Subject: Blade clutch for riding mowers

Hello,

We sell replacement parts for riding mowers and need an electric PTO clutch with a built-in blade brake. It sits on the crankshaft, drives the deck belt when switched on, and stops the blades when the current goes, for whatever reason. We expect to sell 20,000 a year and want it made for 45 dollars. Our own plant presses and turns steel. Its presses draw sheet up to 5 mm, and two people will do the assembly.

It must hold 125 N m hot without slipping, at up to 3,600 rpm, and take no more than 5 A at 12 V. The blades' inertia at the clutch is 0.04 kg m², and ANSI B71.1 gives them 5 s to stop. It works in wet grass and dust, in air up to 50 °C, and must do 10,000 engagements without adjustment.

The shaft is 25.4 mm with a 6.35 mm keyway, and reaches 45 mm down from a 35 mm shoulder. Seen from below it turns anticlockwise. The mower's 7/16-20 bolt (70 N m) clamps the clutch through a spacer with a 38 mm shoulder and a 30 mm spigot, 10 mm long. The frame has one 8 mm pin parallel to the shaft, 92.5 mm from its axis and ending 35 mm below the shoulder. Depending on the model, it stands in one of two places 77° apart.

The belt is a B section, sometimes A, on a 152.4 mm pulley to RMA IP-20, centred 59.5 mm below the shoulder. Its two runs together pull 1.5 times the working pull. The harness ends in a two-way T-shaped socket with 6.3 mm blades. Old ones are often burnt, so pack a new one on a short lead.

There is room for 85 mm below the shoulder, and for 12 mm above it outside a 25 mm radius. The radius may be 90 mm, or 120 mm over the 120° around the pin's places. A fitter holds the clutch overhead with one hand, so 7 kg at most.

Regards

---

**What the mower asks**

The clutch has to hold 125 N m. I size the pieces that carry torque for 142 N m, and they need strength to spare, since cold faces may hold a little more before they slip. At the pulley's 76.2 mm radius that is 1,860 N of working pull, so the two belt runs together pull with 2,800 N.

The brake is a smaller load. Stopping the blades' 0.04 kg m² and the clutch's own 0.006 from 377 rad/s in 5 s takes 3.5 N m. With steel shoes on a steel rim at 77 mm radius and a friction of 0.3, they must bear with 150 N. This force has to be there without current.

Two people have about 3,400 hours a year for 20,000 clutches, or 10 minutes each. That leaves little time for screws or adjusters. I join mostly by pressing, staking and riveting.

**A coil that stands still**

A coil that turns with the shaft needs slip rings, which would run in wet grass dust. I let the coil stand still in a steel shell, carried on the hub by a ball bearing, and let the mower's pin stop the shell from turning. The flux then crosses small radial gaps into a rotor on the hub. Both gaps are 0.4 mm: a 145.4 mm rotor in a 146.2 mm shell bore, and a 55.2 mm hub in a 56 mm pole ring.

The field bearing could sit beside the coil, but its 14 mm would take the length below the shoulder from 74 to 88 mm, and 85 is allowed. So it goes inside the pole ring, inside the coil, and the rotor is a cup that reaches down between coil and shell.

The pulley gets its own 6206 bearing, whose 30 mm bore suits the mower's spacer. The belt's centre lies only 0.2 mm from the bearing's middle, so the belt hardly tilts the pulley. While the belt is driven, both rings turn together.

**Enough pull from 5 A**

The coil has 400 turns of 1 mm wire. At a mean turn of 335 mm that is 134 m and 2.95 ohms, so 4.1 A and 1,630 ampere-turns. Wire of 1.1 mm in the same space would draw 6 A.

If the flux crossed from rotor to armature and back once, two poles would pull. Slots make it cross six times: three rows in the rotor, staggered against two in the armature. Less the rivets' counterbores, the six poles add up to about 5,050 mm². At 1.78 T they pull with B²A/2μ₀ = 6.4 kN, and two poles of that size would give a third. With a friction of 0.45 and a mean radius of about 51 mm, 6.4 kN holds about 147 N m. My closer estimate, still to be tested, is 154 N m cold and 143 N m with the coil at 120 °C.

The shell's back is 4.76 mm thick, and the flux crowds in it round the pole ring. A 1.9 mm washer there raises the section at the ring's edge from 1,170 to 1,630 mm² without a thicker shell, which the presses could not draw.

**Stopping the blades from one side**

The brake needs a flange outside the armature, and only the 120° around the pin has room for one. So all shoes stand on one side. If springs alone gave the 150 N, they would pull at the centre while the shoes push back at the edge, and the armature would cock. I use two ferrite magnets beside the rim, which pull where the shoes are. Each lies in a nylon holder under a steel pole plate. A steel block between them is the return pole and third shoe. The brake's rivets are stainless 304, because ordinary steel would short the magnets.

Six straps of 0.76 mm stainless spring strip guide the armature. They have no sliding fit to rattle or clog. Over 48.9 mm of free length, 12EI/L³ gives 47 N/mm for all six. I preload them by only 0.25 mm, or 12 N. In drive they are in tension: 142 N m on a lever of 25.75 mm is 920 N each, or 250 MPa beside the rivet hole. This suits the given direction of rotation only. The hole's notch and bending come on top, so fatigue there must be worked out.

The armature moves 0.38 mm between pole plates and rotor. A shim of 1.2 to 1.8 mm, picked after gauging, sets this at assembly.

**Sheet where it can be sheet**

The 45 dollars decide the shell and rotor. Turned from solid, each would lose most of its metal as chips. I draw them from 4.76 and 3.42 mm hot-rolled sheet like DC01 and turn only the faces and diameters that set the gaps. The armature, pole plates, flux washer, straps and coil tags are stamped.

The pulley is forged in S235 and turned, because it needs a bearing seat and a belt groove that run true to each other. Its web is dished to 8 mm. Filling the dish would add about 1 kg and use up the mass limit.

The hub is turned from C45 and its bore broached round an integral key, so the fitter has no loose key to hold. The pole ring is turned from tube. The centre block has a step, a peg and a cored pocket, so it is moulded from steel powder and sintered. Rivets are cold headed. Bobbin, coil case and magnet holders are moulded in PA6-GF30, the connector housings in PA6. Bearings, circlip, shim, magnets, wire, resin and terminals are bought.

**Putting it together**

1. The tags go into the bobbin, the coil is wound and welded to them, and the case is moulded round it.
2. Flux washer and pole ring go into the shell, and the ring is staked. The field bearing is pushed in from behind and staked.
3. The coil is lowered in and its three studs are heat-staked. The lead is soldered on and potted.
4. The rotor is pressed onto the hub and staked. The shim is picked and the hub pressed into the field bearing.
5. The straps are riveted to the armature, then to the pulley. The pulley bearing and circlip follow, and the group is pressed onto the hub's nose.
6. Holders and magnets are set on the flange. Block and plates slide in over the armature's rim, and the five brake rivets are rolled over.
7. The terminals are pushed into plug and spare socket.

**Against the brief**

- **125 N m hot:** to be tested. The estimate of 143 N m needs bedded-in faces; below a friction of 0.39 it fails and needs a lining. New faces standing 0.05 mm apart may give only about 130.
- **3,600 rpm:** met; the sealed 6007 is rated for about 7,000 rpm and the 6206 for 7,500.
- **5 A:** met, 4.1 A at room temperature and 4.8 A at −20 °C.
- **Stop in 5 s:** to be tested. I estimate 180 N on the shoes when hot, so 4.2 N m and 4.2 s.
- **10,000 engagements:** to be tested. I estimate that the hot coil pulls in up to a gap of 1.1 mm, which leaves 0.7 mm for wear, or 0.07 µm per engagement.
- **Wet, dust and 50 °C:** to be tested. Bearings and soldered joints are sealed; the friction faces run open. The field bearing, inside the hot coil, needs FKM seals if it passes 100 °C.
- **Shaft, spacer and pin:** met. The bore is 25.42 mm and the key 6.3 mm. The hub's nose leaves 10.5 mm for the spigot. Two slots, 8.74 mm wide and 77° apart, take the pin, which ends 3 mm past the flange. The bolt's 31 kN puts 150 MPa on the hub's step; C45 yields above 300.
- **Belt:** met, 152.4 mm with a 16.18 mm groove at 34°, centred at 59.5 mm. An A belt's top sits 5.7 mm below the rim, and its underside clears the groove's floor.
- **Harness:** not shown. A keyed plug and a spare socket on a lead are drawn, but the T's sizes must be taken from a real harness.
- **Room:** met, 74 of 85 mm below the shoulder and 10 of 12 above. The radius is 79.3 of 90 mm, and 106 of 120 at the flange.
- **7 kg:** met by calculation, about 6.1 kg.
- **Sheet up to 5 mm:** met, 4.76 mm at most.
- **Two assemblers:** to be tested, against 10 minutes per clutch.
- **45 dollars:** not costed. Drawn sheet, ferrite magnets and joints without screws serve it. Quotes must settle it.

Two weak spots stay open. If the straps' preload comes out above about 0.3 mm, hot magnets can't hold the armature flat. Near 0.45 mm its gap opens to about 0.8 mm on the far side; it should still pull in and brake. The straps are bent to within 0.1 mm, which allows 0.35, so this must come down to 0.05. And the coil's stray flux eases the magnets' hold only with the right polarity. The keyed plug ensures that if all harnesses are wired alike, which the buyer must confirm. A spare socket spliced in the wrong way round makes a worn clutch stop pulling in sooner, so it needs a wiring note.

design.py (build123d, millimetres) builds the pieces and their assembly, and ends with product, the parts list, where each made piece names the folder of its shop programs. Its other words: bodies: what moves as one, the first standing still; joins: how the copies of a body hold; joints: a tree, each at 0 in the pose drawn; flexible: thin and springy; stops: copies that meet at the end of a range; springs: their two ends; cables: drawn only; order: each copy with the way it comes from, and how far; show: about six seconds of the product at work; stands: false if it is held, hung or bolted down; mounted: what a wall, door or bench holds; set: formed after fitting; beside: lies by the product; part_of: the larger machine; in_place: wound, tied or threaded where it sits; yearly: how many are made in a year; spec: the ratings, loads, sizes and flows of such a product. Part 1 of 2:

FILE: design.py
"""Electric PTO clutch with a permanent-magnet brake, lying pulley up, with its lead and a repair pigtail."""
from math import atan2, cos, degrees, hypot, radians, sin, tan

from build123d import *


KNURL_FIT = 0.08  # of the hub in the rotor; the knurl's crests bite 0.15 a side
TAG_FIT = 0.08  # holds a tag in the bobbin until the case is moulded through it
SHAFT_FIT, HOUSING_FIT = 0.01, 0.01  # interference on the hub, k5, and in the pulley, M7; the standing field ring's seat is J7
DRAFT = 0.6  # degrees, on mouldings
RADIAL_GAP = 0.4  # between rotor and field
STROKE = 0.38  # of the armature

# Bearings to ISO 15: bore, outside, width, outside of the inner ring
PULLEY_BEARING = NOSE_D, SEAT_D, PULLEY_BEARING_W, PULLEY_LAND_D = 30, 62, 16, 38  # 6206
FIELD_BEARING = JOURNAL_D, _, FIELD_BEARING_W, _ = 35, SEAT_D, 14, 43.5  # 6007
SEAL_D, SEAL_T, SEAL_SINK, SHOULDER_D = 54.5, 1, 0.5, 56
SNAP_GROOVE_D, SNAP_GROOVE_W, SNAP_T, SNAP_BACK = 65, 2.15, 2, 5.5  # circlip DIN 472 62 x 2
SNAP_TAPER, SNAP_LUG, SNAP_EYE, SNAP_ANGLE = 1.3, 7.3, 2.5, 22  # lugs

# Field shell, of 3/16 inch sheet
SHELL_T, SHELL_D, SHELL_H, SHELL_CORNER, LIP_D, LIP_BEND = 4.76, 155, 32, 5, 158.5, 2
FLANGE_SKIM, SHELL_BORE, SHELL_BORE_Z, HOLE_EDGE = 0.35, 146.2, 10.5, 0.5  # flange, wall and centre hole are turned true to each other
FLANGE_ANGLE, FLANGE_R, FLANGE_HALF, FLANGE_ROOT_HALF = -9.5, 106, 44.5, 53.5
SLOT_ANGLE, SLOT_R, SLOT_L, SLOT_W = 38.5, 92.5, 21, 8.74  # for the mower's anti-rotation pin

# Pole ring, flux washer, coil and its terminal well
POLE_D, SPIGOT_D, SPIGOT_PLAY, POLE_END_GAP = 78, 70, 0.05, 0.6
STAKES, STAKE_RIM, STAKE_W, STAKE_OVER = 4, 2, 7, 1.6
WASHER_D, WASHER_BORE, WASHER_T = 122, 71.5, 1.9  # 14 gauge; the bore clears the fillet under the pole ring's shoulder
COIL_BORE, COIL_D, COIL_H, COIL_WALL, CHEEK_TIP = 78.4, 132, 22, 1.5, 0.9
COIL_WIRE, LEAD_SLOT, POST_H = 1, 2.6, 2
STUDS, STUD_D, STUD_HOLE, STUD_HEAD, STUD_R = 3, 4.5, 4.8, (8, 1.6), 54
TERMINAL_ANGLE, TERMINAL_R, TERMINAL_W, TERMINAL_CORNER, WINDOW_PLAY, PAD_H = 30, 57, 20, 3, 0.5, 2.9
TAG_R, TAG_T, TAG_W, TAG_L, TAG_CORNER, TAG_PITCH, TAG_EYE = 54, 0.76, 4, 15, 0.5, 9, 1.6
WIRE_D, CORE_D, SLEEVE_D, PIGTAIL_D, SLEEVE_R = 2.6, 1.3, 8, 7, 60.5

# Hub for a 1 inch crankshaft with a 1/4 inch keyway (ANSI B17.1)
BORE, KEY_W, KEY_R, PILOT_D, MOUTH_D = 25.42, 6.3, 9.5, 18.5, 27
KNURL_D, KNURL_L, NECK_D, NOSE_L, RELIEF = 48, 4.7, 36, 5.5, 0.4
SHIM_BORE, SHIM_D, SHIM_T = 35.2, 45, 1.5  # DIN 988 35 x 45
PEEN_BORE, PEEN_D, PEEN_T = 44, 51.2, 0.8  # the lip that is staked over the rotor

# Rotor and armature: the staggered slot rows send the flux across the gap six times
ROTOR_SHEET, ROTOR_SKIM, ROTOR_H, ROTOR_CORNER = 3.42, 0.22, 24, 2  # 10 gauge
ROTOR_SLOTS = [(38.5, 6), (52.2, 3.5), (65, 3.5)], 3.5, 6  # rows as (radius, bridge), the width, and the slots in a row
ARMATURE_SLOTS = [(45.5, 7.5), (58.8, 7.5)], 4.8, 3
ARMATURE_D, ARMATURE_BORE, ARMATURE_T = 157.5, 64, 4.6

# Leaf springs and their rivets
SPRINGS, SPRING_ANGLE, INNER_RIVET_R, OUTER_RIVET_R = 6, -8, 26, 68.5
SPRING_T, SPRING_W, SPRING_PAD, SPRING_DROP = 0.76, 11, 5.5, 1  # the drop from pulley to armature is the brake's travel for wear
SPRING_PRELOAD = 0.25  # light, so that the magnets hold the armature flat on the shoes, which all stand on one side
SPRING_RIVET_D, SPRING_HOLE, SPRING_HEAD, SPRING_TAIL = 6, 6.2, (8.5, 2), (8.5, 1.4)  # ends: (across, high)
COUNTERBORE_D, RIVET_LAND = 9.5, 2

# Pulley, with the B groove of RMA IP-20, in which an A belt runs too
PULLEY_D, GROOVE_W, GROOVE_DEPTH, GROOVE_ANGLE, GROOVE_EDGE = 152.4, 16.18, 17, 34, 0.3
RIM_HALF, RIM_LAND, RIM_EDGE, WEB_R, WEB_T = 12, 2.7, 1.8, 49, 8
BOSS_D, BOSS_EDGE, PULLEY_H, GROOVE_Z = 71, 1, 31.2, 16.7
FLOOR_BORE, FLOOR_H, FLOOR_RELIEF, UNDER_EDGE = 37, 8.5, 1, 0.5  # the small edge leaves the lower rim a band for the chuck

# Brake. Corners are (along the radius, across, corner radius)
BRAKE_ANGLES = (-20, 20)
PLATE_T = 3.04  # 11 gauge
PLATE = [(75, -18, 2), (85.5, -18, 2), (104, -29, 6.5), (104, 18, 3), (94.5, 18, 2), (88.5, 27, 6.5), (75, 16, 2)]
PLATE_RIVETS = [(97.5, -17.5), (87, 17.5)]
MAGNET_R, MAGNET_L, MAGNET_W, MAGNET_H = 93, 20, 25, 8.8
HOLDER_L, HOLDER_W, HOLDER_H, HOLDER_BOSS_D = 23.5, 33, 9, 9
BLOCK = [(75, -8, 1), (87, -5.5, 10), (100.5, -5.5, 6.5), (100.5, 8.5, 6.5), (75, 8, 1)]
BLOCK_RIVET = 93, 1
BLOCK_STEP_R, BLOCK_CORE_R, PEG_AT, PEG_D, PEG_H = 79.5, 86.8, (83, 1), 4.8, 2.5
BRAKE_HEAD = 10.5, 2.6
BRAKE_BODY_D, BRAKE_HOLE, TENON_D, TENON_HOLE, TENON_BORE, BRAKE_TAIL = 6.4, 6.6, 4.8, 5, 3.2, (7.5, 0.9)
BRAKE_DRAW = 0.4  # the room under a brake rivet's shoulder

# Two-way connector for 6.3 mm blades (DIN 46244), set as a T
BAR_W, BAR_T, STEM_W, TEE_H = 10.5, 6, 7, 17
PLUG_L, RAMP_Z, RAMP_L, RAMP_W, RAMP_H = 26, 5.5, 3, 3, 0.9
SOCKET_L, SHROUD_L, SHROUD_WALL, SHROUD_PLAY = 13.5, 15, 1.2, 0.15  # the shroud takes the plug
LATCH_L, LATCH_W, LATCH_ROOT, WINDOW_L, WINDOW_W, CATCH_PLAY = 9, 11, 2.2, 5.5, 4.5, 0.3
LEAD_IN, SLOT_LEAD_IN, LATCH_BEVEL = 0.5, 0.4, (0.7, 1.8)
ROOM_W, ROOM_T, FRONT_WALL, LANCE_W, LANCE_SHOULDER = 7.8, 3.2, 1.5, 2, 9
BLADE_W, BLADE_T, BLADE_L, CONTACT_W, CONTACT_T, CONTACT_L = 6.3, 0.8, 10.5, 7.5, 3, 8.5
RECEPTACLE_L, BLADE_SHANK_L = 19, 12
WAYS = [Location((0, BAR_T / 2)), Location((0, TEE_H - 5.4), 90)]

# Heights in the product
SHELL_Z = 10
COIL_Z = SHELL_Z + SHELL_T + WASHER_T
FLANGE_Z = SHELL_Z + SHELL_H
PLATE_Z = FLANGE_Z + HOLDER_H
ARMATURE_Z = PLATE_Z - ARMATURE_T
ROTOR_Z = ARMATURE_Z - STROKE  # its friction face
ROTOR_SEAT_Z = ROTOR_Z - ROTOR_SHEET + ROTOR_SKIM
SPRING_Z = PLATE_Z + SPRING_DROP
PULLEY_Z = SPRING_Z + SPRING_T
BEARING_Z = PULLEY_Z + FLOOR_H
TAG_Z = COIL_Z + COIL_WALL - TAG_L
SLEEVE_Z = COIL_WALL + SLEEVE_D / 2

# Sizes that follow
ROTOR_D = SHELL_BORE - 2 * RADIAL_GAP
HUB_D = SHOULDER_D - 2 * RADIAL_GAP
HUB_H = BEARING_Z + NOSE_L - SHELL_Z
POLE_H = ROTOR_SEAT_Z - POLE_END_GAP - SHELL_Z
SPRING_PITCH = 360 / SPRINGS  # each armature rivet leads its pulley rivet by one pitch
LEG_X, LEG_Y = OUTER_RIVET_R * cos(radians(SPRING_PITCH)) - INNER_RIVET_R, OUTER_RIVET_R * sin(radians(SPRING_PITCH))
LEG_L, LEG_ANGLE = hypot(LEG_X, LEG_Y), degrees(atan2(LEG_Y, LEG_X))
SPRING_EYES = [(0, 0), (LEG_L, 0)]
LEAN, FLANK = tan(radians(DRAFT)), tan(radians(GROOVE_ANGLE / 2))
COIL_EYE_DROP = POST_H + COIL_WIRE
TAG_HOLES = [((0, SLEEVE_Z - TAG_Z), TAG_EYE), ((0, TAG_L - COIL_EYE_DROP), COIL_WIRE)]
BARREL_R = COIL_BORE / 2 + COIL_WALL
WINDING = [(BARREL_R, COIL_WALL, 0.5), (COIL_D / 2, CHEEK_TIP), (COIL_D / 2, COIL_H - CHEEK_TIP), (BARREL_R, COIL_H - COIL_WALL, 0.5)]

ABOVE, BELOW = (Align.CENTER, Align.CENTER, Align.MIN), (Align.CENTER, Align.CENTER, Align.MAX)


def polar(radius, angle):
    return radius * cos(radians(angle)), radius * sin(radians(angle))


def point(place, *at):
    return tuple((place * Pos(*at)).position)


def outline(corners):
    """A face through corners (x, y), rounded where they are (x, y, radius)."""
    with BuildSketch() as face:
        Polygon(*[corner[:2] for corner in corners], align=None)
        for x, y, radius in (corner for corner in corners if len(corner) == 3):
            fillet(face.vertices().sort_by_distance((x, y, 0))[0], radius)
    return face.sketch


def revolved(corners):
    """A solid about Z from the corners (r, z) of its half section."""
    with BuildPart() as solid:
        with BuildSketch(Plane.XZ):
            add(outline(corners))
        revolve(axis=Axis.Z)
    return solid.part


def slot_arcs(rows, width, count):
    """Radius, start and sweep of each flux slot; the bridges of neighbouring rows are staggered."""
    pitch = 360 / count
    for row, (radius, bridge) in enumerate(rows):
        gap = degrees((bridge + width) / radius)
        for k in range(count):
            yield radius, (k + row / 2) * pitch + gap / 2, pitch - gap


def flux_slots(rows, width, count):
    with BuildSketch() as slots:
        for radius, start, sweep in slot_arcs(rows, width, count):
            with BuildLine(mode=Mode.PRIVATE):
                arc = CenterArc((0, 0), radius, start, sweep)
            SlotArc(arc, width)
    return slots.sketch


def shell_faces(reach):
    """Outer and inner face of the drawn shell, from the axis out to the radius reach."""
    wall_r, top = SHELL_D / 2, SHELL_H + FLANGE_SKIM
    outer = [(0, 0), (wall_r, 0, SHELL_CORNER + SHELL_T), (wall_r, top - SHELL_T, LIP_BEND), (reach, top - SHELL_T)]
    inner = [(0, SHELL_T), (wall_r - SHELL_T, SHELL_T, SHELL_CORNER), (wall_r - SHELL_T, top, LIP_BEND + SHELL_T), (reach, top)]
    return outer, inner


def brake_rivets():
    return [point(Rot(Z=angle), *at, 0)[:2] for angle in BRAKE_ANGLES for at in PLATE_RIVETS] + [BLOCK_RIVET]


def studs(angle=0):
    """The coil's studs; its terminal well, at this angle, lies midway between two."""
    return [polar(STUD_R, angle + (k + 0.5) * 360 / STUDS) for k in range(STUDS)]


def terminal_window(angle=0):
    place, half = Rot(Z=angle) * Pos(X=TERMINAL_R), TERMINAL_W / 2 + WINDOW_PLAY
    return [(*point(place, x * half, y * half, 0)[:2], TERMINAL_CORNER) for x, y in ((-1, -1), (1, -1), (1, 1), (-1, 1))]


def shell_bore():
    """The turned wall that faces the rotor, from the flange down to its run-out."""
    return [(SHELL_BORE / 2, SHELL_H), (SHELL_BORE / 2, SHELL_BORE_Z + 1), (SHELL_BORE / 2 - 0.5, SHELL_BORE_Z)]


def make_field_shell():
    outer, inner = shell_faces(FLANGE_R + 1)
    with BuildPart() as shell:
        add(revolved(outer + inner[::-1]))
        with BuildSketch() as trim:  # a narrow lip all round, and the brake flange
            with BuildLine():
                Polyline(polar(FLANGE_R, FLANGE_HALF), polar(LIP_D / 2, FLANGE_ROOT_HALF), (0, 0),
                         polar(LIP_D / 2, -FLANGE_ROOT_HALF), polar(FLANGE_R, -FLANGE_HALF))
                CenterArc((0, 0), FLANGE_R, -FLANGE_HALF, 2 * FLANGE_HALF)
            make_face()
            Circle(LIP_D / 2)
            for side in (-1, 1):
                fillet(trim.vertices().sort_by_distance(polar(FLANGE_R, side * FLANGE_HALF))[0], 2.5)
                fillet(trim.vertices().sort_by_distance(polar(LIP_D / 2, side * FLANGE_ROOT_HALF))[0], 6)
        extrude(amount=SHELL_H, mode=Mode.INTERSECT)
        with BuildSketch():
            with PolarLocations(SLOT_R, 2, -SLOT_ANGLE, 2 * SLOT_ANGLE, endpoint=True):
                SlotOverall(SLOT_L, SLOT_W)
            with Locations(*brake_rivets(), PEG_AT):
                Circle(TENON_HOLE / 2)
            with Locations(*studs(TERMINAL_ANGLE)):  # openings in the back
                Circle(STUD_HOLE / 2)
            add(outline(terminal_window(TERMINAL_ANGLE)))
        extrude(amount=SHELL_H, mode=Mode.SUBTRACT)
        with Locations(Rot(X=180)):
            CounterSinkHole(SPIGOT_D / 2, SPIGOT_D / 2 + HOLE_EDGE, counter_sink_angle=90)
        add(revolved([(0, SHELL_H), *shell_bore(), (0, SHELL_BORE_Z)]), mode=Mode.SUBTRACT)
    return shell.part


def make_flux_washer():
    # It thickens the shell's back where the flux crowds round the pole ring, whose shoulder clamps it
    with BuildPart() as washer:
        with BuildSketch():
            Circle(WASHER_D / 2)
            Circle(WASHER_BORE / 2, mode=Mode.SUBTRACT)
            with Locations(*studs()):
                Circle(STUD_HOLE / 2, mode=Mode.SUBTRACT)
            add(outline(terminal_window()), mode=Mode.SUBTRACT)
        extrude(amount=WASHER_T)
    return washer.part


def pole_ring_faces():
    """Outside and inside of the pole ring before staking, from its rim upward."""
    seat_r, spigot_r, shoulder = SEAT_D / 2, (SPIGOT_D - SPIGOT_PLAY) / 2, COIL_Z - SHELL_Z
    outer = [(spigot_r - 0.3, -STAKE_RIM), (spigot_r, 0.6 - STAKE_RIM), (spigot_r, shoulder, 0.5), (POLE_D / 2, shoulder), (POLE_D / 2, POLE_H)]
    inner = [(seat_r + 0.3, -STAKE_RIM), (seat_r, 0.6 - STAKE_RIM), (seat_r, FIELD_BEARING_W, 0.5), (SHOULDER_D / 2, FIELD_BEARING_W), (SHOULDER_D / 2, POLE_H)]
    return outer, inner


def make_pole_ring(staked=True):
    # Inner pole and bearing housing. Only its proud rim is staked, with 15 kN at each point: four points go out
    # over the shell before the bearing is fitted, and four between them in over the bearing
    outer, inner = pole_ring_faces()
    with BuildPart() as ring:
        add(revolved(outer + inner[::-1]))
        if staked:
            for edge_r, start in ((outer[1][0], 0), (inner[1][0], 180 / STAKES)):
                with PolarLocations(edge_r, STAKES, start):
                    Box(2 * STAKE_OVER, STAKE_W, STAKE_RIM / 2, align=BELOW)
                    with Locations((0, 0, -STAKE_RIM / 2)):
                        Box(2 * STAKE_OVER, STAKE_W, STAKE_RIM, align=BELOW, mode=Mode.SUBTRACT)
    return ring.part


def lead_slot():
    """The slot in the bobbin's lower cheek, from the barrel to the rim."""
    with BuildPart() as slot:
        with Locations((BARREL_R, 0)):
            Box(COIL_D / 2, LEAD_SLOT, 2 * POST_H, align=(Align.MIN, Align.CENTER, Align.CENTER))
    return slot.part


def make_bobbin():
    # A spool. The tags stand in two blind sockets outside its lower cheek, and both ends of the wire reach them through a slot
    with BuildPart() as bobbin:
        add(revolved([(COIL_BORE / 2, 0), (COIL_D / 2, 0), (COIL_D / 2, COIL_H), (COIL_BORE / 2 + COIL_H * LEAN, COIL_H)]))
        with Locations((TAG_R, 0)):
            Box(TAG_T + 2 * COIL_WALL, TAG_PITCH + TAG_W + 2 * COIL_WALL, POST_H, align=BELOW)
        with BuildSketch(Plane.YZ.offset(TAG_R)):
            with GridLocations(TAG_PITCH, 0, 2, 1):
                RectangleRounded(TAG_W - TAG_FIT, TAG_L, TAG_CORNER, align=(Align.CENTER, Align.MAX))
        extrude(amount=TAG_T / 2, both=True, mode=Mode.SUBTRACT)
        add([revolved(WINDING), lead_slot()], mode=Mode.SUBTRACT)
    return bobbin.part


def make_winding():
    # 400 turns of 1 mm wire, 134 m: 2.95 ohms, 4.1 A and 1630 ampere-turns at 12 V; the turns are drawn as one ring
    # The start lies in the slot, below the layers; the finish drops through it at the rim. Each ends in the eye of its tag
    first_r, last_r, sunk, drop, tag_y = BARREL_R + COIL_WIRE, COIL_D / 2 - COIL_WIRE, 0.2, -COIL_EYE_DROP, TAG_PITCH / 2
    start = [(first_r, 0, 3), (first_r, 0, sunk), (TAG_R - 6.5, 0, sunk), (TAG_R - 4, 0, drop), (TAG_R - 2, tag_y, drop), (TAG_R + 1.5, tag_y, drop)]
    finish = [(last_r, 0, 3), (last_r, 0, drop), (TAG_R + 3, -tag_y, drop), (TAG_R - 1.5, -tag_y, drop)]
    with BuildPart() as winding:
        add(revolved(WINDING))
        for corners in (start, finish):
            with BuildLine():
                FilletPolyline(*corners, radius=COIL_WIRE)
            with BuildSketch(Location(corners[0])):
                Circle(COIL_WIRE / 2)
            sweep()
    return winding.part


def make_coil_tag():
    # An end of the winding is welded into its upper eye, drawn closed on it, before the case is moulded,
    # and a wire of the lead is soldered into the lower one afterwards
    with BuildPart() as tag:
        with BuildSketch(Plane.YZ):
            RectangleRounded(TAG_W, TAG_L, TAG_CORNER, align=(Align.CENTER, Align.MIN))
            for at, eye in TAG_HOLES:
                with Locations(at):
                    Circle(eye / 2, mode=Mode.SUBTRACT)
        extrude(amount=TAG_T / 2, both=True)
    return tag.part


def coil_tags():
    return [Pos(TAG_R, side * TAG_PITCH / 2, TAG_Z - COIL_Z) * make_coil_tag() for side in (-1, 1)]


def wound_coil():
    """Bobbin, winding and tags, as they lie in the coil case."""
    return [Pos(Z=COIL_WALL) * make_bobbin(), Pos(Z=COIL_WALL) * make_winding(), *coil_tags()]


def well_room():
    with BuildPart() as room:
        with BuildSketch(Location((TERMINAL_R, 0, -COIL_Z))):
            inside = TERMINAL_W - 2 * COIL_WALL
            RectangleRounded(inside, inside, TERMINAL_CORNER - COIL_WALL)
        extrude(amount=COIL_Z - PAD_H, taper=DRAFT)
    return room.part


def sleeve_room(length):
    with BuildPart() as room:
        with BuildSketch(Plane((SLEEVE_R, 0, SLEEVE_Z - COIL_Z), z_dir=(1, 0, 0))):
            Circle(SLEEVE_D / 2)
        extrude(amount=length)
    return room.part


def make_coil_case(staked=True):
    # Nylon moulded round the coil, in one with the well for the lead and with three studs that are heat-staked behind the shell
    height, top_r, bore_r = COIL_H + 2 * COIL_WALL, COIL_D / 2 + COIL_WALL, COIL_BORE / 2 + 1
    (head_d, head_h), grip = STUD_HEAD, WASHER_T + SHELL_T
    stud_l = grip if staked else grip + head_h * (head_d / (STUD_D - 0.2)) ** 2
    with BuildPart() as case:
        add(revolved([(bore_r, 0), (top_r + height * LEAN, 0), (top_r, height, COIL_WALL), (bore_r, height)]))
        with BuildSketch(Location((TERMINAL_R, 0))):
            RectangleRounded(TERMINAL_W, TERMINAL_W, TERMINAL_CORNER)
        extrude(amount=-COIL_Z, taper=DRAFT)
        add([well_room(), sleeve_room(TERMINAL_W), *wound_coil()], mode=Mode.SUBTRACT)
        with Locations(*[Pos(*at) * Rot(X=180) for at in studs()]):
            Cone(STUD_D / 2, STUD_D / 2 - stud_l * LEAN, stud_l, align=None)
            if staked:
                with Locations((0, 0, grip)):
                    Cylinder(head_d / 2, head_h, align=None)
    return case.part


def wire_ends(side):
    """Where a wire of the lead leaves its tag, and where it enters the sleeve."""
    return Vector(TAG_R + TAG_T / 2, side * TAG_PITCH / 2, SLEEVE_Z - COIL_Z), Vector(SLEEVE_R, side * WIRE_D / 2, SLEEVE_Z - COIL_Z)


def make_potting():
    # It seals the soldered joints, and anchors the wires and the end of their sleeve
    with BuildPart() as potting:
        add(well_room())
        for side in (-1, 1):
            for end in wire_ends(side):
                with BuildSketch(Plane(end, z_dir=(1, 0, 0))):
                    Circle(WIRE_D / 2)
            loft(mode=Mode.SUBTRACT)
            with BuildSketch(Plane(wire_ends(side)[0], z_dir=(1, 0, 0))):  # strands and solder fill the tag's eye
                Circle(TAG_EYE / 2)
            extrude(amount=-TAG_T, mode=Mode.SUBTRACT)
        add([*coil_tags(), sleeve_room(TERMINAL_W)], mode=Mode.SUBTRACT)
    return potting.part


def make_inner_ring(bore, outside, width, land):
    return revolved([(bore / 2, 0, 1), (land / 2, 0), (land / 2, width), (bore / 2, width, 1)])


def make_outer_ring(bore, outside, width, land):
    # Drawn in one with its balls and cage, and the field bearing's with its seals too
    sink, race_r = SEAL_SINK + SEAL_T, land / 2 + 0.05
    return revolved([(race_r, sink), (SEAL_D / 2, sink), (SEAL_D / 2, 0), (outside / 2, 0, 1), (outside / 2, width, 1),
                     (SEAL_D / 2, width), (SEAL_D / 2, width - sink), (race_r, width - sink)])


def make_bearing_seal():
    with BuildPart() as seal:
        Cylinder(SEAL_D / 2, SEAL_T, align=None)
        with Locations((0, 0, SEAL_T)):  # the step down to the lip
            CounterBoreHole(PULLEY_LAND_D / 2 + 0.05, PULLEY_LAND_D / 2 + 1.5, 0.4)
    return seal.part

def make_shim():
    # It sets the stroke to within 0.1: field, holders and rotor are gauged, with the bearing's play taken up,
    # and a shim of 1.2 to 1.8, in steps of 0.1, is picked before the hub is pressed in
    with BuildPart() as shim:
        Cylinder(SHIM_D / 2, SHIM_T, align=None)
        Hole(SHIM_BORE / 2)
    return shim.part


def hub_faces():
    """The hub's outside from each end to its widest: journal, relief and shoulder; nose, neck and knurled rotor seat."""
    shoulder, seat, neck = FIELD_BEARING_W + SHIM_T, ROTOR_SEAT_Z - SHELL_Z, BEARING_Z - SHELL_Z
    journal_r, nose_r, knurl_r = (JOURNAL_D + SHAFT_FIT) / 2, (NOSE_D + SHAFT_FIT) / 2, (KNURL_D + KNURL_FIT) / 2
    lower = [(journal_r - 0.4, 0), (journal_r, 1), (journal_r, shoulder - 1.7), (journal_r - RELIEF, shoulder - 0.9),
             (journal_r - RELIEF, shoulder, 0.5), (HUB_D / 2, shoulder, 0.5), (HUB_D / 2, seat)]
    upper = [(nose_r - 0.3, HUB_H), (nose_r, HUB_H - 0.6), (nose_r, neck, 0.5), (NECK_D / 2, neck), (NECK_D / 2, seat + KNURL_L, 1.5),
             (knurl_r - 0.3, seat + KNURL_L), (knurl_r, seat + KNURL_L - 0.5), (knurl_r, seat)]
    return lower, upper


def make_hub(staked=True):
    # The nose centres the pulley bearing; the mower's spacer and bolt fill the rest of its bore and clamp it
    lower, upper = hub_faces()
    with BuildPart() as hub:
        add(revolved([(0, 0), *lower, *upper[::-1], (0, HUB_H)]))
        with Locations(Rot(X=180)):  # the lead-in for the crankshaft
            CounterSinkHole(PILOT_D / 2, MOUTH_D / 2, counter_sink_angle=90)
        with BuildSketch():
            Circle(BORE / 2)
            with Locations((0, -KEY_R)):
                Rectangle(KEY_W, KEY_W, align=(Align.CENTER, Align.MAX), mode=Mode.SUBTRACT)
        extrude(amount=HUB_H, mode=Mode.SUBTRACT)
        if staked:
            with BuildSketch(Plane.XY.offset(ROTOR_Z - SHELL_Z)) as lip:
                Circle(PEEN_D / 2)
                Circle(PEEN_BORE / 2, mode=Mode.SUBTRACT)
            extrude(amount=KNURL_L, mode=Mode.SUBTRACT)
            extrude(lip.sketch, amount=PEEN_T)
    return hub.part


def rotor_faces(depth):
    """Outer and inner face of the drawn rotor cup, from the axis down to depth."""
    wall_r, under = ROTOR_D / 2 + ROTOR_SKIM, ROTOR_SKIM - ROTOR_SHEET
    outer = [(0, ROTOR_SKIM), (wall_r, ROTOR_SKIM, ROTOR_CORNER + ROTOR_SHEET), (wall_r, -depth)]
    inner = [(0, under), (wall_r - ROTOR_SHEET, under, ROTOR_CORNER), (wall_r - ROTOR_SHEET, -depth)]
    return outer, inner


def make_rotor():
    # Its six poles, of 750 to 1030 mm2, pull with 6.4 kN; bedded in to a friction of 0.45, they drive with 154 N m cold and 143 at 120 C
    outer, inner = rotor_faces(ROTOR_H)
    with BuildPart() as rotor:
        add(revolved(inner + outer[::-1]))
        with BuildSketch():  # face, rim and bore are turned true
            Circle(ROTOR_D / 2)
            Circle(KNURL_D / 2, mode=Mode.SUBTRACT)
            add(flux_slots(*ROTOR_SLOTS), mode=Mode.SUBTRACT)
        extrude(amount=-ROTOR_H, mode=Mode.INTERSECT)
    return rotor.part


def armature_rivets():
    return [polar(OUTER_RIVET_R, k * SPRING_PITCH) for k in range(SPRINGS)]


def pulley_rivets():
    return [polar(INNER_RIVET_R, k * SPRING_PITCH) for k in range(SPRINGS)]


def make_armature():
    with BuildPart() as armature:
        with BuildSketch():
            Circle(ARMATURE_D / 2)
            Circle(ARMATURE_BORE / 2, mode=Mode.SUBTRACT)
            add(flux_slots(*ARMATURE_SLOTS), mode=Mode.SUBTRACT)
        extrude(amount=ARMATURE_T)
        with Locations(*[Pos(*at) * Rot(X=180) for at in armature_rivets()]):  # the tails lie 1.2 below the friction face
            CounterBoreHole(SPRING_HOLE / 2, COUNTERBORE_D / 2, ARMATURE_T - RIVET_LAND)
    return armature.part


def spring_corners():
    """A strap with round ends; the pulley rivet is at the origin."""
    half = SPRING_W / 2
    return [(x, y, half - 0.1) for x, y in ((-half, -half), (LEG_L + half, -half), (LEG_L + half, half), (-half, half))]


def make_leaf_spring():
    # Six tangential straps, in tension when the engine turns anticlockwise as seen from the pulley;
    # together they have 47 N/mm, and they swing as the armature grows with heat
    # Two slight bends set it to its drop less the preload, within 0.1; it is drawn as riveted
    side = [(-SPRING_W, 0), (SPRING_PAD, 0), (LEG_L - SPRING_PAD, -SPRING_DROP), (LEG_L + SPRING_W, -SPRING_DROP)]
    with BuildPart() as spring:
        with BuildSketch(Plane.XZ):
            Polygon(*side, *[(along, z + SPRING_T) for along, z in side[::-1]], align=None)
        extrude(amount=SPRING_W, both=True)
        extrude(outline(spring_corners()), amount=SPRING_W, both=True, mode=Mode.INTERSECT)
        with Locations(*SPRING_EYES):
            Hole(SPRING_HOLE / 2)
    return spring.part


def rivet_head(d, head):
    """The half section of a flat head on z = 0, from the shank to the axis."""
    head_d, head_h = head
    return [(d / 2, 0), (head_d / 2, 0, 0.6), (head_d / 2, head_h, 0.9), (0, head_h)]


def spring_rivet_shank(upset):
    (tail_d, tail_h), radius, grip = SPRING_TAIL, SPRING_RIVET_D / 2, SPRING_T + RIVET_LAND
    if upset:
        return [(0, -grip - tail_h), (tail_d / 2, -grip - tail_h, 0.6), (tail_d / 2, -grip), (radius, -grip)]
    length = grip + tail_h * (tail_d / SPRING_RIVET_D) ** 2
    return [(0, -length), (radius, -length, 0.6)]


def make_spring_rivet(upset=True):
    return revolved(spring_rivet_shank(upset) + rivet_head(SPRING_RIVET_D, SPRING_HEAD))


def brake_rivet_shank(rolled):
    (tail_d, tail_h), bore_r, tenon_r = BRAKE_TAIL, TENON_BORE / 2, TENON_D / 2
    shoulder, grip = PLATE_T + HOLDER_H - BRAKE_DRAW, PLATE_T + HOLDER_H + SHELL_T
    length = grip + tail_h * (tail_d ** 2 - TENON_BORE ** 2) / (TENON_D ** 2 - TENON_BORE ** 2)
    tail = [(bore_r, -grip - tail_h, 0.3), (tail_d / 2, -grip - tail_h, 0.6), (tail_d / 2, -grip), (tenon_r, -grip)] if rolled else [
        (bore_r, -length), (tenon_r, -length, 0.3)]
    return [(0, 1.5 - grip), (bore_r, 1 - grip), *tail, (tenon_r, -shoulder), (BRAKE_BODY_D / 2, -shoulder)]


def make_brake_rivet(rolled=True):
    # Non-magnetic, so that it doesn't short the magnets. Its shoulder stops short of the flange, so that its hollow tail,
    # rolled over against an anvil on the head, draws plate and holder, or the block, tight with about 1 kN
    return revolved(brake_rivet_shank(rolled) + rivet_head(BRAKE_BODY_D, BRAKE_HEAD))


def pulley_faces():
    """The pulley's half section in four runs: underside, belt groove, dished top with the boss, and bore."""
    rim_r, boss_r, seat_r, root_r = PULLEY_D / 2, BOSS_D / 2, (SEAT_D - HOUSING_FIT) / 2, PULLEY_D / 2 - GROOVE_DEPTH
    low, high, root = GROOVE_Z - RIM_HALF, GROOVE_Z + RIM_HALF, GROOVE_W / 2 - GROOVE_DEPTH * FLANK
    under = [(FLOOR_BORE / 2, 0), (boss_r, 0, 1), (boss_r + 1.5, GROOVE_Z - WEB_T / 2, 4), (WEB_R, GROOVE_Z - WEB_T / 2, 6),  # as forged
             (rim_r - RIM_LAND, low), (rim_r, low, UNDER_EDGE)]
    flank = [(rim_r, GROOVE_W / 2 + GROOVE_EDGE), (rim_r - GROOVE_EDGE, GROOVE_W / 2 - GROOVE_EDGE * FLANK), (root_r, root)]
    groove = [(r, GROOVE_Z - half) for r, half in flank] + [(r, GROOVE_Z + half) for r, half in flank[::-1]]
    top = [(rim_r, high, RIM_EDGE), (rim_r - RIM_LAND, high), (WEB_R, GROOVE_Z + WEB_T / 2), (boss_r, GROOVE_Z + WEB_T / 2, 0.8), (boss_r, PULLEY_H, BOSS_EDGE)]
    bore = [(seat_r + 0.4, PULLEY_H), (seat_r, PULLEY_H - 0.8), (seat_r, FLOOR_H, 0.5), (SHOULDER_D / 2, FLOOR_H),
            (SHOULDER_D / 2, FLOOR_H - FLOOR_RELIEF, 0.5), (FLOOR_BORE / 2, FLOOR_H - FLOOR_RELIEF)]
    return under, groove, top, bore


def make_pulley():
    with BuildPart() as pulley:
        add(revolved(sum(pulley_faces(), [])))
        with Locations((0, 0, FLOOR_H + PULLEY_BEARING_W)):
            Cylinder(SNAP_GROOVE_D / 2, SNAP_GROOVE_W, align=None, mode=Mode.SUBTRACT)
        with Locations(*[(*at, FLOOR_H) for at in pulley_rivets()]):  # under the bearing
            CounterBoreHole(SPRING_HOLE / 2, COUNTERBORE_D / 2, FLOOR_H - RIVET_LAND)
    return pulley.part


def make_snap_ring():
    with BuildPart() as ring:
        with BuildSketch():
            Circle(SNAP_GROOVE_D / 2)
            with Locations((0, -SNAP_TAPER)):
                Circle(SNAP_GROOVE_D / 2 - SNAP_BACK + SNAP_TAPER, mode=Mode.SUBTRACT)
            ends = (-90 - SNAP_ANGLE, -90 + SNAP_ANGLE)
            Polygon((0, 0), *[polar(SNAP_GROOVE_D, angle) for angle in ends], align=None, mode=Mode.SUBTRACT)
            with Locations(*[polar((SNAP_GROOVE_D - SNAP_LUG) / 2 - 0.1, angle) for angle in ends]):
                Circle(SNAP_LUG / 2)
                Circle(SNAP_EYE / 2, mode=Mode.SUBTRACT)
        extrude(amount=SNAP_T)
    return ring.part


def make_magnet():
    # Lower than its holder, so that the brittle ferrite is never clamped
    with BuildPart() as magnet:
        Box(MAGNET_L, MAGNET_W, MAGNET_H, align=ABOVE)
        fillet(magnet.edges().filter_by(Axis.Z), 1)
    return magnet.part


def holder_rooms():
    """The magnet's pocket and the two rivet holes."""
    with BuildPart() as rooms:
        with BuildSketch():
            RectangleRounded(MAGNET_L + 0.5, MAGNET_W + 0.5, 0.8)
            with Locations((-MAGNET_R, 0)), Locations(*PLATE_RIVETS):
                Circle(BRAKE_HOLE / 2 + 0.1)
        extrude(amount=HOLDER_H, taper=DRAFT)
    return rooms.part


def make_magnet_holder():
    with BuildPart() as holder:
        with BuildSketch():
            RectangleRounded(HOLDER_L, HOLDER_W, 1)
        extrude(amount=HOLDER_H, taper=DRAFT)
        with Locations((-MAGNET_R, 0)), Locations(*PLATE_RIVETS):
            Cone(HOLDER_BOSS_D / 2, HOLDER_BOSS_D / 2 - HOLDER_H * LEAN, HOLDER_H, align=None)
        add(holder_rooms(), mode=Mode.SUBTRACT)
    return holder.part


def make_pole_plate():
    with BuildPart() as plate:
        with BuildSketch(Location((-MAGNET_R, 0))):
            add(outline(PLATE))
            with Locations(*PLATE_RIVETS):
                Circle(BRAKE_HOLE / 2, mode=Mode.SUBTRACT)
        extrude(amount=PLATE_T)
    return plate.part


def make_centre_block():
    # Return pole and third shoe: both magnets drive their flux through plate and armature into its lip, and down to the flange
    # The keyed plug fixes the coil's polarity so that its stray flux weakens the magnets' hold, from about 200 N to 160
    # Its lip lies level with the plates, and a peg in the flange keeps it from turning against them
    height, step = HOLDER_H + PLATE_T, BLOCK_STEP_R - MAGNET_R
    with BuildPart() as block:
        with BuildSketch(Location((-MAGNET_R, 0))):
            add(outline(BLOCK))
            with Locations(BLOCK_RIVET):
                Circle(BRAKE_HOLE / 2, mode=Mode.SUBTRACT)
        extrude(amount=height)
        draft([face for face in block.faces() if abs(face.normal_at().Z) < 0.1], Plane.XY.offset(height), -DRAFT)
        with BuildSketch(Plane.XZ):
            add(outline([(step - 10, 0), (step + 0.2, 0), (step, HOLDER_H, 0.5), (step - 10, HOLDER_H)]))
        extrude(amount=HOLDER_W, both=True, mode=Mode.SUBTRACT)
        with BuildSketch(Location((BLOCK_CORE_R - MAGNET_R, BLOCK_RIVET[1]))):  # cored for even walls
            SlotOverall(8, 2.4, rotation=90)
        extrude(amount=HOLDER_H - 1, taper=DRAFT, mode=Mode.SUBTRACT)
        with BuildSketch(Location((-MAGNET_R, 0))):
            with Locations(PEG_AT):
                Circle(PEG_D / 2)
        extrude(amount=-PEG_H, taper=DRAFT)
    return block.part


def tee(grow=0):
    """The connector's section: a bar on y = 0 and a stem above it."""
    bar, stem = BAR_W / 2 + grow, STEM_W / 2 + grow
    half = [(bar, -grow, 0.8), (bar, BAR_T + grow, 0.8), (stem, BAR_T + grow, 0.5), (stem, TEE_H + grow, 1.5 + grow)]
    return outline(half + [(-x, y, radius) for x, y, radius in half[::-1]])


def terminal_rooms(length):
    """The rooms for two terminals, open at the housing's back, z = 0."""
    depth = length - FRONT_WALL
    flare = 2 * depth * LEAN
    with BuildPart() as rooms:
        with BuildSketch():
            with Locations(*WAYS):
                Rectangle(ROOM_W + flare, ROOM_T + flare)
        extrude(amount=depth, taper=DRAFT)
    return rooms.part


def blade_slots(length):
    """Slots for the blades in the front wall, and channels that end in a shoulder for each terminal's lance."""
    with BuildPart() as slots:
        with BuildSketch(Plane.XY.offset(length)):
            with Locations(*WAYS):
                Rectangle(LANCE_W + 0.6, ROOM_T / 2 + 0.7, align=(Align.CENTER, Align.MIN))
        extrude(amount=-LANCE_SHOULDER, taper=DRAFT)
        with Locations((0, 0, length)), Locations(*WAYS):
            Box(BLADE_W + 0.4, BLADE_T + 0.4, FRONT_WALL, align=BELOW)
    return slots.part


def make_plug_housing():
    with BuildPart() as plug:
        for end in (0, PLUG_L):
            extrude(Pos(Z=RAMP_Z) * tee(), amount=end - RAMP_Z, taper=DRAFT)
        chamfer(plug.edges().group_by(Axis.Z)[-1], LEAD_IN)
        with BuildSketch(Plane.XY.offset(PLUG_L)):  # funnels for the blades
            with Locations(*WAYS):
                Rectangle(BLADE_W + 0.4 + 2 * SLOT_LEAD_IN, BLADE_T + 0.4 + 2 * SLOT_LEAD_IN)
        extrude(amount=-SLOT_LEAD_IN, taper=45, mode=Mode.SUBTRACT)
        with BuildSketch(Plane.YZ):  # the ramp that catches in the socket's latch
            Polygon((0.5, RAMP_Z), (0.5, RAMP_Z + RAMP_L), (-RAMP_H, RAMP_Z + 0.5), (-RAMP_H, RAMP_Z), align=None)
        extrude(amount=RAMP_W / 2, both=True)
        add([terminal_rooms(PLUG_L), blade_slots(PLUG_L)], mode=Mode.SUBTRACT)
    return plug.part


def shroud_room():
    """The plug's room, flared at the mouth on all sides but the latch's."""
    mouth = SOCKET_L + SHROUD_L
    with BuildPart() as room:
        loft([Pos(Z=mouth - LEAD_IN - 0.1) * tee(SHROUD_PLAY - 0.1), Pos(Z=mouth) * tee(SHROUD_PLAY + LEAD_IN)])
        split(bisect_by=Plane.XZ, keep=Keep.BOTTOM)
        extrude(Pos(Z=mouth) * tee(SHROUD_PLAY), amount=-SHROUD_L, taper=DRAFT)
    return room.part


def latch_window(depth):
    with BuildPart() as window:
        with Locations((0, -SHROUD_PLAY, SOCKET_L + PLUG_L - RAMP_Z + CATCH_PLAY)):
            Box(WINDOW_W, depth, WINDOW_L, align=(Align.CENTER, Align.MAX, Align.MAX))
    return window.part


def make_socket_housing():
    mouth = SOCKET_L + SHROUD_L
    with BuildPart() as socket:
        extrude(Pos(Z=SOCKET_L) * tee(0.4), amount=-SOCKET_L, taper=DRAFT)
        extrude(Pos(Z=mouth) * tee(SHROUD_PLAY + SHROUD_WALL), amount=-SHROUD_L - SHROUD_WALL, taper=DRAFT)
        for along, thick in ((-LATCH_L, SHROUD_WALL / 2), (0, LATCH_ROOT), (LATCH_L, SHROUD_WALL)):  # the latch tab, thickest at its root
            inset = abs(along) * LEAN
            with BuildSketch(Location((0, -SHROUD_PLAY - inset, mouth + along))):
                Rectangle(LATCH_W - 2 * inset, thick, align=(Align.CENTER, Align.MAX))
        loft(ruled=True)
        fillet(socket.edges().group_by(Axis.Z)[-1].filter_by(Axis.Y), 1)
        with BuildSketch(Plane.YZ):  # a bevel under its tip takes a fingernail, and leads the plug in
            (deep, long), under, tip = LATCH_BEVEL, -SHROUD_PLAY - LATCH_L * LEAN, mouth + LATCH_L
            Polygon((under + deep, tip), (under - deep, tip), (under + deep, tip - 2 * long), align=None)
        extrude(amount=LATCH_W, both=True, mode=Mode.SUBTRACT)
        add([shroud_room(), latch_window(LATCH_ROOT), terminal_rooms(SOCKET_L), blade_slots(SOCKET_L)], mode=Mode.SUBTRACT)
    return socket.part


def make_terminal(male):
    # A crimp terminal with a locking lance; z = 0 lies against the housing's front wall
    # Its rolled contact springs and its crimp are drawn solid
    top, tip, length = CONTACT_T / 2, FRONT_WALL - LANCE_SHOULDER + CATCH_PLAY, BLADE_SHANK_L if male else RECEPTACLE_L
    with BuildPart() as terminal:
        Box(CONTACT_W, CONTACT_T, CONTACT_L, align=BELOW)
        with Locations((0, BLADE_T, -1)):
            Box(LANCE_W + 0.6, ROOM_T, CONTACT_L - 1.5, align=(Align.CENTER, Align.MIN, Align.MAX), mode=Mode.SUBTRACT)
        with BuildSketch(Plane.YZ):
            Polygon((top, -1), (top - 0.3, -1), (top + 0.4, tip), (top + 0.7, tip), align=None)
        extrude(amount=LANCE_W / 2, both=True)
        with Locations((0, 0, -length)):
            Cylinder(WIRE_D / 2, length - CONTACT_L, align=None)
        if male:
            Box(BLADE_W, BLADE_T, BLADE_L, align=ABOVE)
        else:
            Box(BLADE_W + 0.2, BLADE_T, CONTACT_L - 0.5, align=BELOW, mode=Mode.SUBTRACT)
    return terminal.part


# Places
FLANGE = Rot(Z=FLANGE_ANGLE)
COIL = FLANGE * Rot(Z=TERMINAL_ANGLE) * Pos(Z=COIL_Z)
BRAKES = [FLANGE * Rot(Z=angle) for angle in BRAKE_ANGLES]
OUTPUT = Rot(Z=SPRING_ANGLE)
LEAVES = [OUTPUT * Rot(Z=k * SPRING_PITCH) * Pos(INNER_RIVET_R, 0, SPRING_Z) * Rot(Z=LEG_ANGLE) for k in range(SPRINGS)]
PLUG = Pos(0, -118, 4.4) * Rot(Z=-29) * Rot(X=28) * Rot(Y=-90)
SOCKET = Pos(73, -136.5, 1.3) * Rot(Z=102) * Rot(X=73) * Rot(Z=12)

if __name__ == "__main__":
    spring_rivet, brake_rivet, seal = make_spring_rivet(), make_brake_rivet(), make_bearing_seal()
    bobbin, winding, *tags = wound_coil()
    assembly = Compound(children=[
        FLANGE * Pos(Z=SHELL_Z) * make_field_shell(),  # Field shell-1
        COIL * Pos(Z=-WASHER_T) * make_flux_washer(),  # Flux washer-1
        Pos(Z=SHELL_Z) * make_pole_ring(),  # Pole ring-1
        Pos(Z=SHELL_Z) * make_outer_ring(*FIELD_BEARING),  # Field bearing outer ring-1
        Pos(Z=SHELL_Z) * make_inner_ring(*FIELD_BEARING),  # Field bearing inner ring-1
        COIL * bobbin,  # Bobbin-1
        COIL * winding,  # Winding-1
        *[COIL * tag for tag in tags],  # Coil tag
        COIL * make_coil_case(),  # Coil case-1
        COIL * make_potting(),  # Potting-1
        Pos(Z=SHELL_Z + FIELD_BEARING_W) * make_shim(),  # Shim-1
        Pos(Z=SHELL_Z) * make_hub(),  # Hub-1
        Pos(Z=ROTOR_Z) * make_rotor(),  # Rotor-1
        OUTPUT * Pos(Z=ARMATURE_Z) * make_armature(),  # Armature-1
        *[place * make_leaf_spring() for place in LEAVES],  # Leaf spring
        *[OUTPUT * Pos(*at, PLATE_Z + SPRING_T) * spring_rivet for at in armature_rivets()],  # Spring rivet
        *[place * Rot(X=180) * spring_rivet for place in LEAVES],  # Spring rivet
        OUTPUT * Pos(Z=PULLEY_Z) * make_pulley(),  # Pulley-1
        Pos(Z=BEARING_Z) * make_outer_ring(*PULLEY_BEARING),  # Pulley bearing outer ring-1
        Pos(Z=BEARING_Z) * make_inner_ring(*PULLEY_BEARING),  # Pulley bearing inner ring-1
        Pos(Z=BEARING_Z + PULLEY_BEARING_W - SEAL_SINK - SEAL_T) * seal,  # Pulley bearing seal-1
        Pos(Z=BEARING_Z + SEAL_SINK + SEAL_T) * Rot(X=180) * seal,  # Pulley bearing seal-2
        Pos(Z=BEARING_Z + PULLEY_BEARING_W) * make_snap_ring(),  # Snap ring-1
        *[place * Pos(MAGNET_R, 0, FLANGE_Z) * make_magnet_holder() for place in BRAKES],  # Magnet holder
        *[place * Pos(MAGNET_R, 0, FLANGE_Z) * make_magnet() for place in BRAKES],  # Magnet
        *[place * Pos(MAGNET_R, 0, PLATE_Z) * make_pole_plate() for place in BRAKES],  # Pole plate
        FLANGE * Pos(MAGNET_R, 0, FLANGE_Z) * make_centre_block(),  # Centre block-1
        *[FLANGE * Pos(*at, PLATE_Z + PLATE_T) * brake_rivet for at in brake_rivets()],  # Brake rivet
        PLUG * make_plug_housing(),  # Plug housing-1
        *[PLUG * way * Pos(Z=PLUG_L - FRONT_WALL) * make_terminal(male=False) for way in WAYS],  # Receptacle terminal
        SOCKET * make_socket_housing(),  # Socket housing-1
        *[SOCKET * way * Pos(Z=SOCKET_L - FRONT_WALL) * make_terminal(male=True) for way in WAYS],  # Blade terminal
    ])


def copies(name, *numbers):
    return [f"{name}-{number}" for number in numbers]


def heading(place, *way):
    return list((place * Pos(*way)).position - place.position)


def on_floor(x, y, z, angle, aside=0):
    """A point of a cable that runs level at this angle, moved aside to its left."""
    place = Pos(x, y, z) * Rot(Z=angle)
    return ["field", point(place, 0, aside, 0), heading(place, 1, 0, 0)]


def in_housing(housing, depth, way, sense):
    """A wire's run between a housing's back and the terminal's barrel: sense 1 inward, -1 outward."""
    return [["field", point(housing * way, 0, 0, z), heading(housing, 0, 0, sense)] for z in (-1, depth)][::sense]


def in_well(at):
    return ["field", point(COIL, *at), heading(COIL, 1, 0, 0)]


def cable(d, finish, *through):
    return {"d": d, "finish": finish, "through": list(through)}


def sleeved(route, d, aside=0):
    return [on_floor(x, y, d / 2, angle, aside) for x, y, angle in route]


LEAD = [(78, 30.5, 20), (101, 26, -42), (120, -12.5, -78), (121, -57.5, -101), (102, -97, -133), (50.5, -118, 180), (19, -113, 163)]
PIGTAIL = [(58, -141.5, 193), (15, -149.5, 187), (-51.5, -148.5, 172)]
TAILS = [("red plastic", WAYS[0], 1, (-64.5, -126.5, 114)), ("black plastic", WAYS[1], -1, (-59.5, -143, 146))]
well_r, well_z = TERMINAL_R + TERMINAL_W / 2, SLEEVE_Z - COIL_Z
cables = [cable(SLEEVE_D, "black rubber", in_well((SLEEVE_R, 0, well_z)), in_well((well_r, 0, well_z)), *sleeved(LEAD, SLEEVE_D)),
          cable(PIGTAIL_D, "black rubber", *sleeved(PIGTAIL, PIGTAIL_D))]
for side, way in zip((1, -1), WAYS):
    cables.append(cable(WIRE_D, "black plastic", *map(in_well, wire_ends(side)), in_well((well_r, side * WIRE_D / 2, well_z)),
                        *sleeved(LEAD, SLEEVE_D, side * WIRE_D / 2), *in_housing(PLUG, PLUG_L - FRONT_WALL - RECEPTACLE_L, way, 1)))
for finish, way, side, (x, y, angle) in TAILS:  # pre-stripped: the cut end of the insulation is left on the strands
    bare, slug, end = [on_floor(x + dx, y + dy, WIRE_D / 2, angle) for dx, dy in (polar(along, angle) for along in (0, 3, 8.5))]
    cables += [cable(WIRE_D, finish, *in_housing(SOCKET, SOCKET_L - FRONT_WALL - BLADE_SHANK_L, way, -1),
                     *sleeved(PIGTAIL[:-1], PIGTAIL_D, side * WIRE_D / 2),
                     *sleeved(PIGTAIL[-1:], PIGTAIL_D, -side * WIRE_D / 2), bare),
               cable(CORE_D, "copper", bare, slug), cable(WIRE_D, finish, slug, end)]

UP, DOWN = [0, 0, 1], [0, 0, -1]
field_bearing = ["Field bearing outer ring-1", "Field bearing inner ring-1"]
pulley_bearing = ["Pulley bearing outer ring-1", "Pulley bearing inner ring-1", *copies("Pulley bearing seal", 1, 2)]

product = {
    "name": "Electric PTO clutch with magnetic brake",
    "yearly": 20000,
    "part_of": "riding mower",
    "stands": False,
    "mounted": ["Field shell-1"],  # the crankshaft carries the hub, and a loose pin only stops the shell turning
    "beside": ["Socket housing-1"],
    "pieces": {
        "Field shell": {"folder": "field_shell", "material": "steel DC01", "finish": "zinc steel"},
        "Flux washer": {"folder": "flux_washer", "material": "steel DC01", "finish": "zinc steel"},
        "Pole ring": {"folder": "pole_ring", "material": "mild steel S235", "finish": "zinc steel", "set": True},
        "Bobbin": {"folder": "bobbin", "material": "PA6-GF30", "finish": "white plastic"},
        "Coil tag": {"folder": "coil_tag", "material": "brass C260", "finish": "brass"},
        "Coil case": {"folder": "coil_case", "material": "PA6-GF30", "finish": "black plastic", "set": True},
        "Hub": {"folder": "hub", "material": "steel C45", "finish": "blackened steel", "set": True},
        "Rotor": {"folder": "rotor", "material": "steel DC01", "finish": "blackened steel"},
        "Armature": {"folder": "armature", "material": "steel DC01", "finish": "blackened steel"},
        "Leaf spring": {"folder": "leaf_spring", "material": "stainless spring steel 301", "finish": "blackened steel", "flexible": True},
        "Spring rivet": {"folder": "spring_rivet", "material": "cold-heading steel C10C", "finish": "copper", "set": True},
        "Pulley": {"folder": "pulley", "material": "mild steel S235", "finish": "zinc steel"},
        "Magnet holder": {"folder": "magnet_holder", "material": "PA6-GF30", "finish": "black plastic"},
        "Pole plate": {"folder": "pole_plate", "material": "steel DC01", "finish": "zinc steel"},
        "Centre block": {"folder": "centre_block", "material": "case-hardening steel 16MnCr5", "finish": "sintered steel"},
        "Brake rivet": {"folder": "brake_rivet", "material": "stainless steel 304", "finish": "stainless steel", "set": True},
        "Plug housing": {"folder": "plug_housing", "material": "PA6", "finish": "black plastic"},
        "Socket housing": {"folder": "socket_housing", "material": "PA6", "finish": "black plastic"},
        # Only the wire is bought; the maker winds it on the bobbin
        "Winding": {"bought": "enamelled copper wire 1 mm, class 180, 134 m, for a coil of 12 V 49 W", "material": "copper", "finish": "copper", "grams": 940},
        "Potting": {"bought": "epoxy potting resin, class 155", "material": "epoxy resin", "finish": "black plastic", "grams": 5},
        "Shim": {"bought": "shim ring DIN 988 35 x 45 x 1.5", "material": "steel DC01", "finish": "steel", "grams": 7},
        "Field bearing outer ring": {"bought": "sealed ball bearing 6007-2RS C3, 35 x 62 x 14", "material": "bearing steel 100Cr6", "finish": "steel", "grams": 110},
        "Field bearing inner ring": {"bought": "sealed ball bearing 6007-2RS C3, 35 x 62 x 14", "material": "bearing steel 100Cr6", "finish": "steel", "grams": 50},
        "Pulley bearing outer ring": {"bought": "sealed ball bearing 6206-2RS C3, 30 x 62 x 16", "material": "bearing steel 100Cr6", "finish": "steel", "grams": 145},
        "Pulley bearing inner ring": {"bought": "sealed ball bearing 6206-2RS C3, 30 x 62 x 16", "material": "bearing steel 100Cr6", "finish": "steel", "grams": 50},
        "Pulley bearing seal": {"bought": "sealed ball bearing 6206-2RS C3, 30 x 62 x 16", "material": "rubber NBR", "finish": "#23265e plastic", "grams": 3},
        "Snap ring": {"bought": "internal circlip DIN 472 62 x 2", "material": "spring steel", "finish": "blackened steel", "flexible": True, "grams": 12},
        "Magnet": {"bought": "ferrite block magnet Y30, ground to 25 x 20 x 8.8", "material": "ferrite", "finish": "dark grey paint", "grams": 22},
        "Receptacle terminal": {"bought": "6.3 mm crimp receptacle with locking lance", "material": "brass C260", "finish": "brass", "grams": 1},
        "Blade terminal": {"bought": "6.3 mm crimp blade with locking lance", "material": "brass C260", "finish": "brass", "grams": 1},
    },
    "bodies": {
        "field": ["Field shell-1"],
        "rotor": ["Hub-1", "Rotor-1", "Shim-1", "Field bearing inner ring-1", "Pulley bearing inner ring-1"],
        "pulley": ["Pulley-1", "Pulley bearing outer ring-1", *copies("Pulley bearing seal", 1, 2), "Snap ring-1",
                   *copies("Leaf spring", 1, 2, 3, 4, 5, 6), *copies("Spring rivet", *range(7, 13))],  # the springs' tips go with the armature
        "armature": ["Armature-1", *copies("Spring rivet", 1, 2, 3, 4, 5, 6)],
    },
    "joins": [
        ["Pole ring-1", "Field shell-1", "stake"],
        ["Pole ring-1", "Field bearing outer ring-1", "stake"],
        ["Winding-1", "Bobbin-1", "linked"],
        *[[tag, "Bobbin-1", "press"] for tag in copies("Coil tag", 1, 2)],
        *[[tag, "Winding-1", "weld"] for tag in copies("Coil tag", 1, 2)],  # resistance welded, to bear the heat of moulding
        *[["Coil case-1", insert, "overmould"] for insert in ("Bobbin-1", "Winding-1", *copies("Coil tag", 1, 2))],
        ["Coil case-1", "Field shell-1", "stake"], ["Potting-1", "Coil case-1", "glue"],
        ["Hub-1", "Rotor-1", "press"], ["Hub-1", "Rotor-1", "stake"],
        ["Hub-1", "Field bearing inner ring-1", "press"], ["Hub-1", "Pulley bearing inner ring-1", "press"],
        ["Pulley bearing outer ring-1", "Pulley-1", "press"], ["Snap ring-1", "Pulley-1", "snap"],
        *[[rivet, "Armature-1", "stake"] for rivet in copies("Spring rivet", 1, 2, 3, 4, 5, 6)],
        *[[rivet, "Pulley-1", "stake"] for rivet in copies("Spring rivet", *range(7, 13))],
        *[[rivet, "Field shell-1", "stake"] for rivet in copies("Brake rivet", 1, 2, 3, 4, 5)],
        *[[terminal, "Plug housing-1", "snap"] for terminal in copies("Receptacle terminal", 1, 2)],
        *[[terminal, "Socket housing-1", "snap"] for terminal in copies("Blade terminal", 1, 2)],
    ],
    "joints": [
        {"name": "engine", "type": "hinge", "on": "field", "moves": "rotor", "at": [0, 0, SHELL_Z + FIELD_BEARING_W / 2], "axis": UP},
        # Friction locks this joint when the armature is on the rotor, and holds the pulley to the field when it is on the brake
        {"name": "slip", "type": "hinge", "on": "rotor", "moves": "pulley", "at": [0, 0, BEARING_Z + PULLEY_BEARING_W / 2], "axis": UP},
        # Nothing slides: the leaf springs bend and guide the armature, and the coil pulls it
        {"name": "engage", "type": "slide", "on": "pulley", "moves": "armature", "at": [0, 0, PLATE_Z], "axis": DOWN, "range": [0, STROKE]},
    ],
    "stops": [{"joint": "engage", "at": 0, "between": ["Armature-1", "Pole plate-1"]},
              {"joint": "engage", "at": STROKE, "between": ["Armature-1", "Rotor-1"]}],
    "springs": [{"copy": f"Leaf spring-{k}", "from": ["pulley", point(place, 0, 0, SPRING_T / 2)],
                 "to": ["armature", point(place, LEG_L, 0, SPRING_T / 2 - SPRING_DROP)]} for k, place in enumerate(LEAVES, 1)],
    "cables": cables,
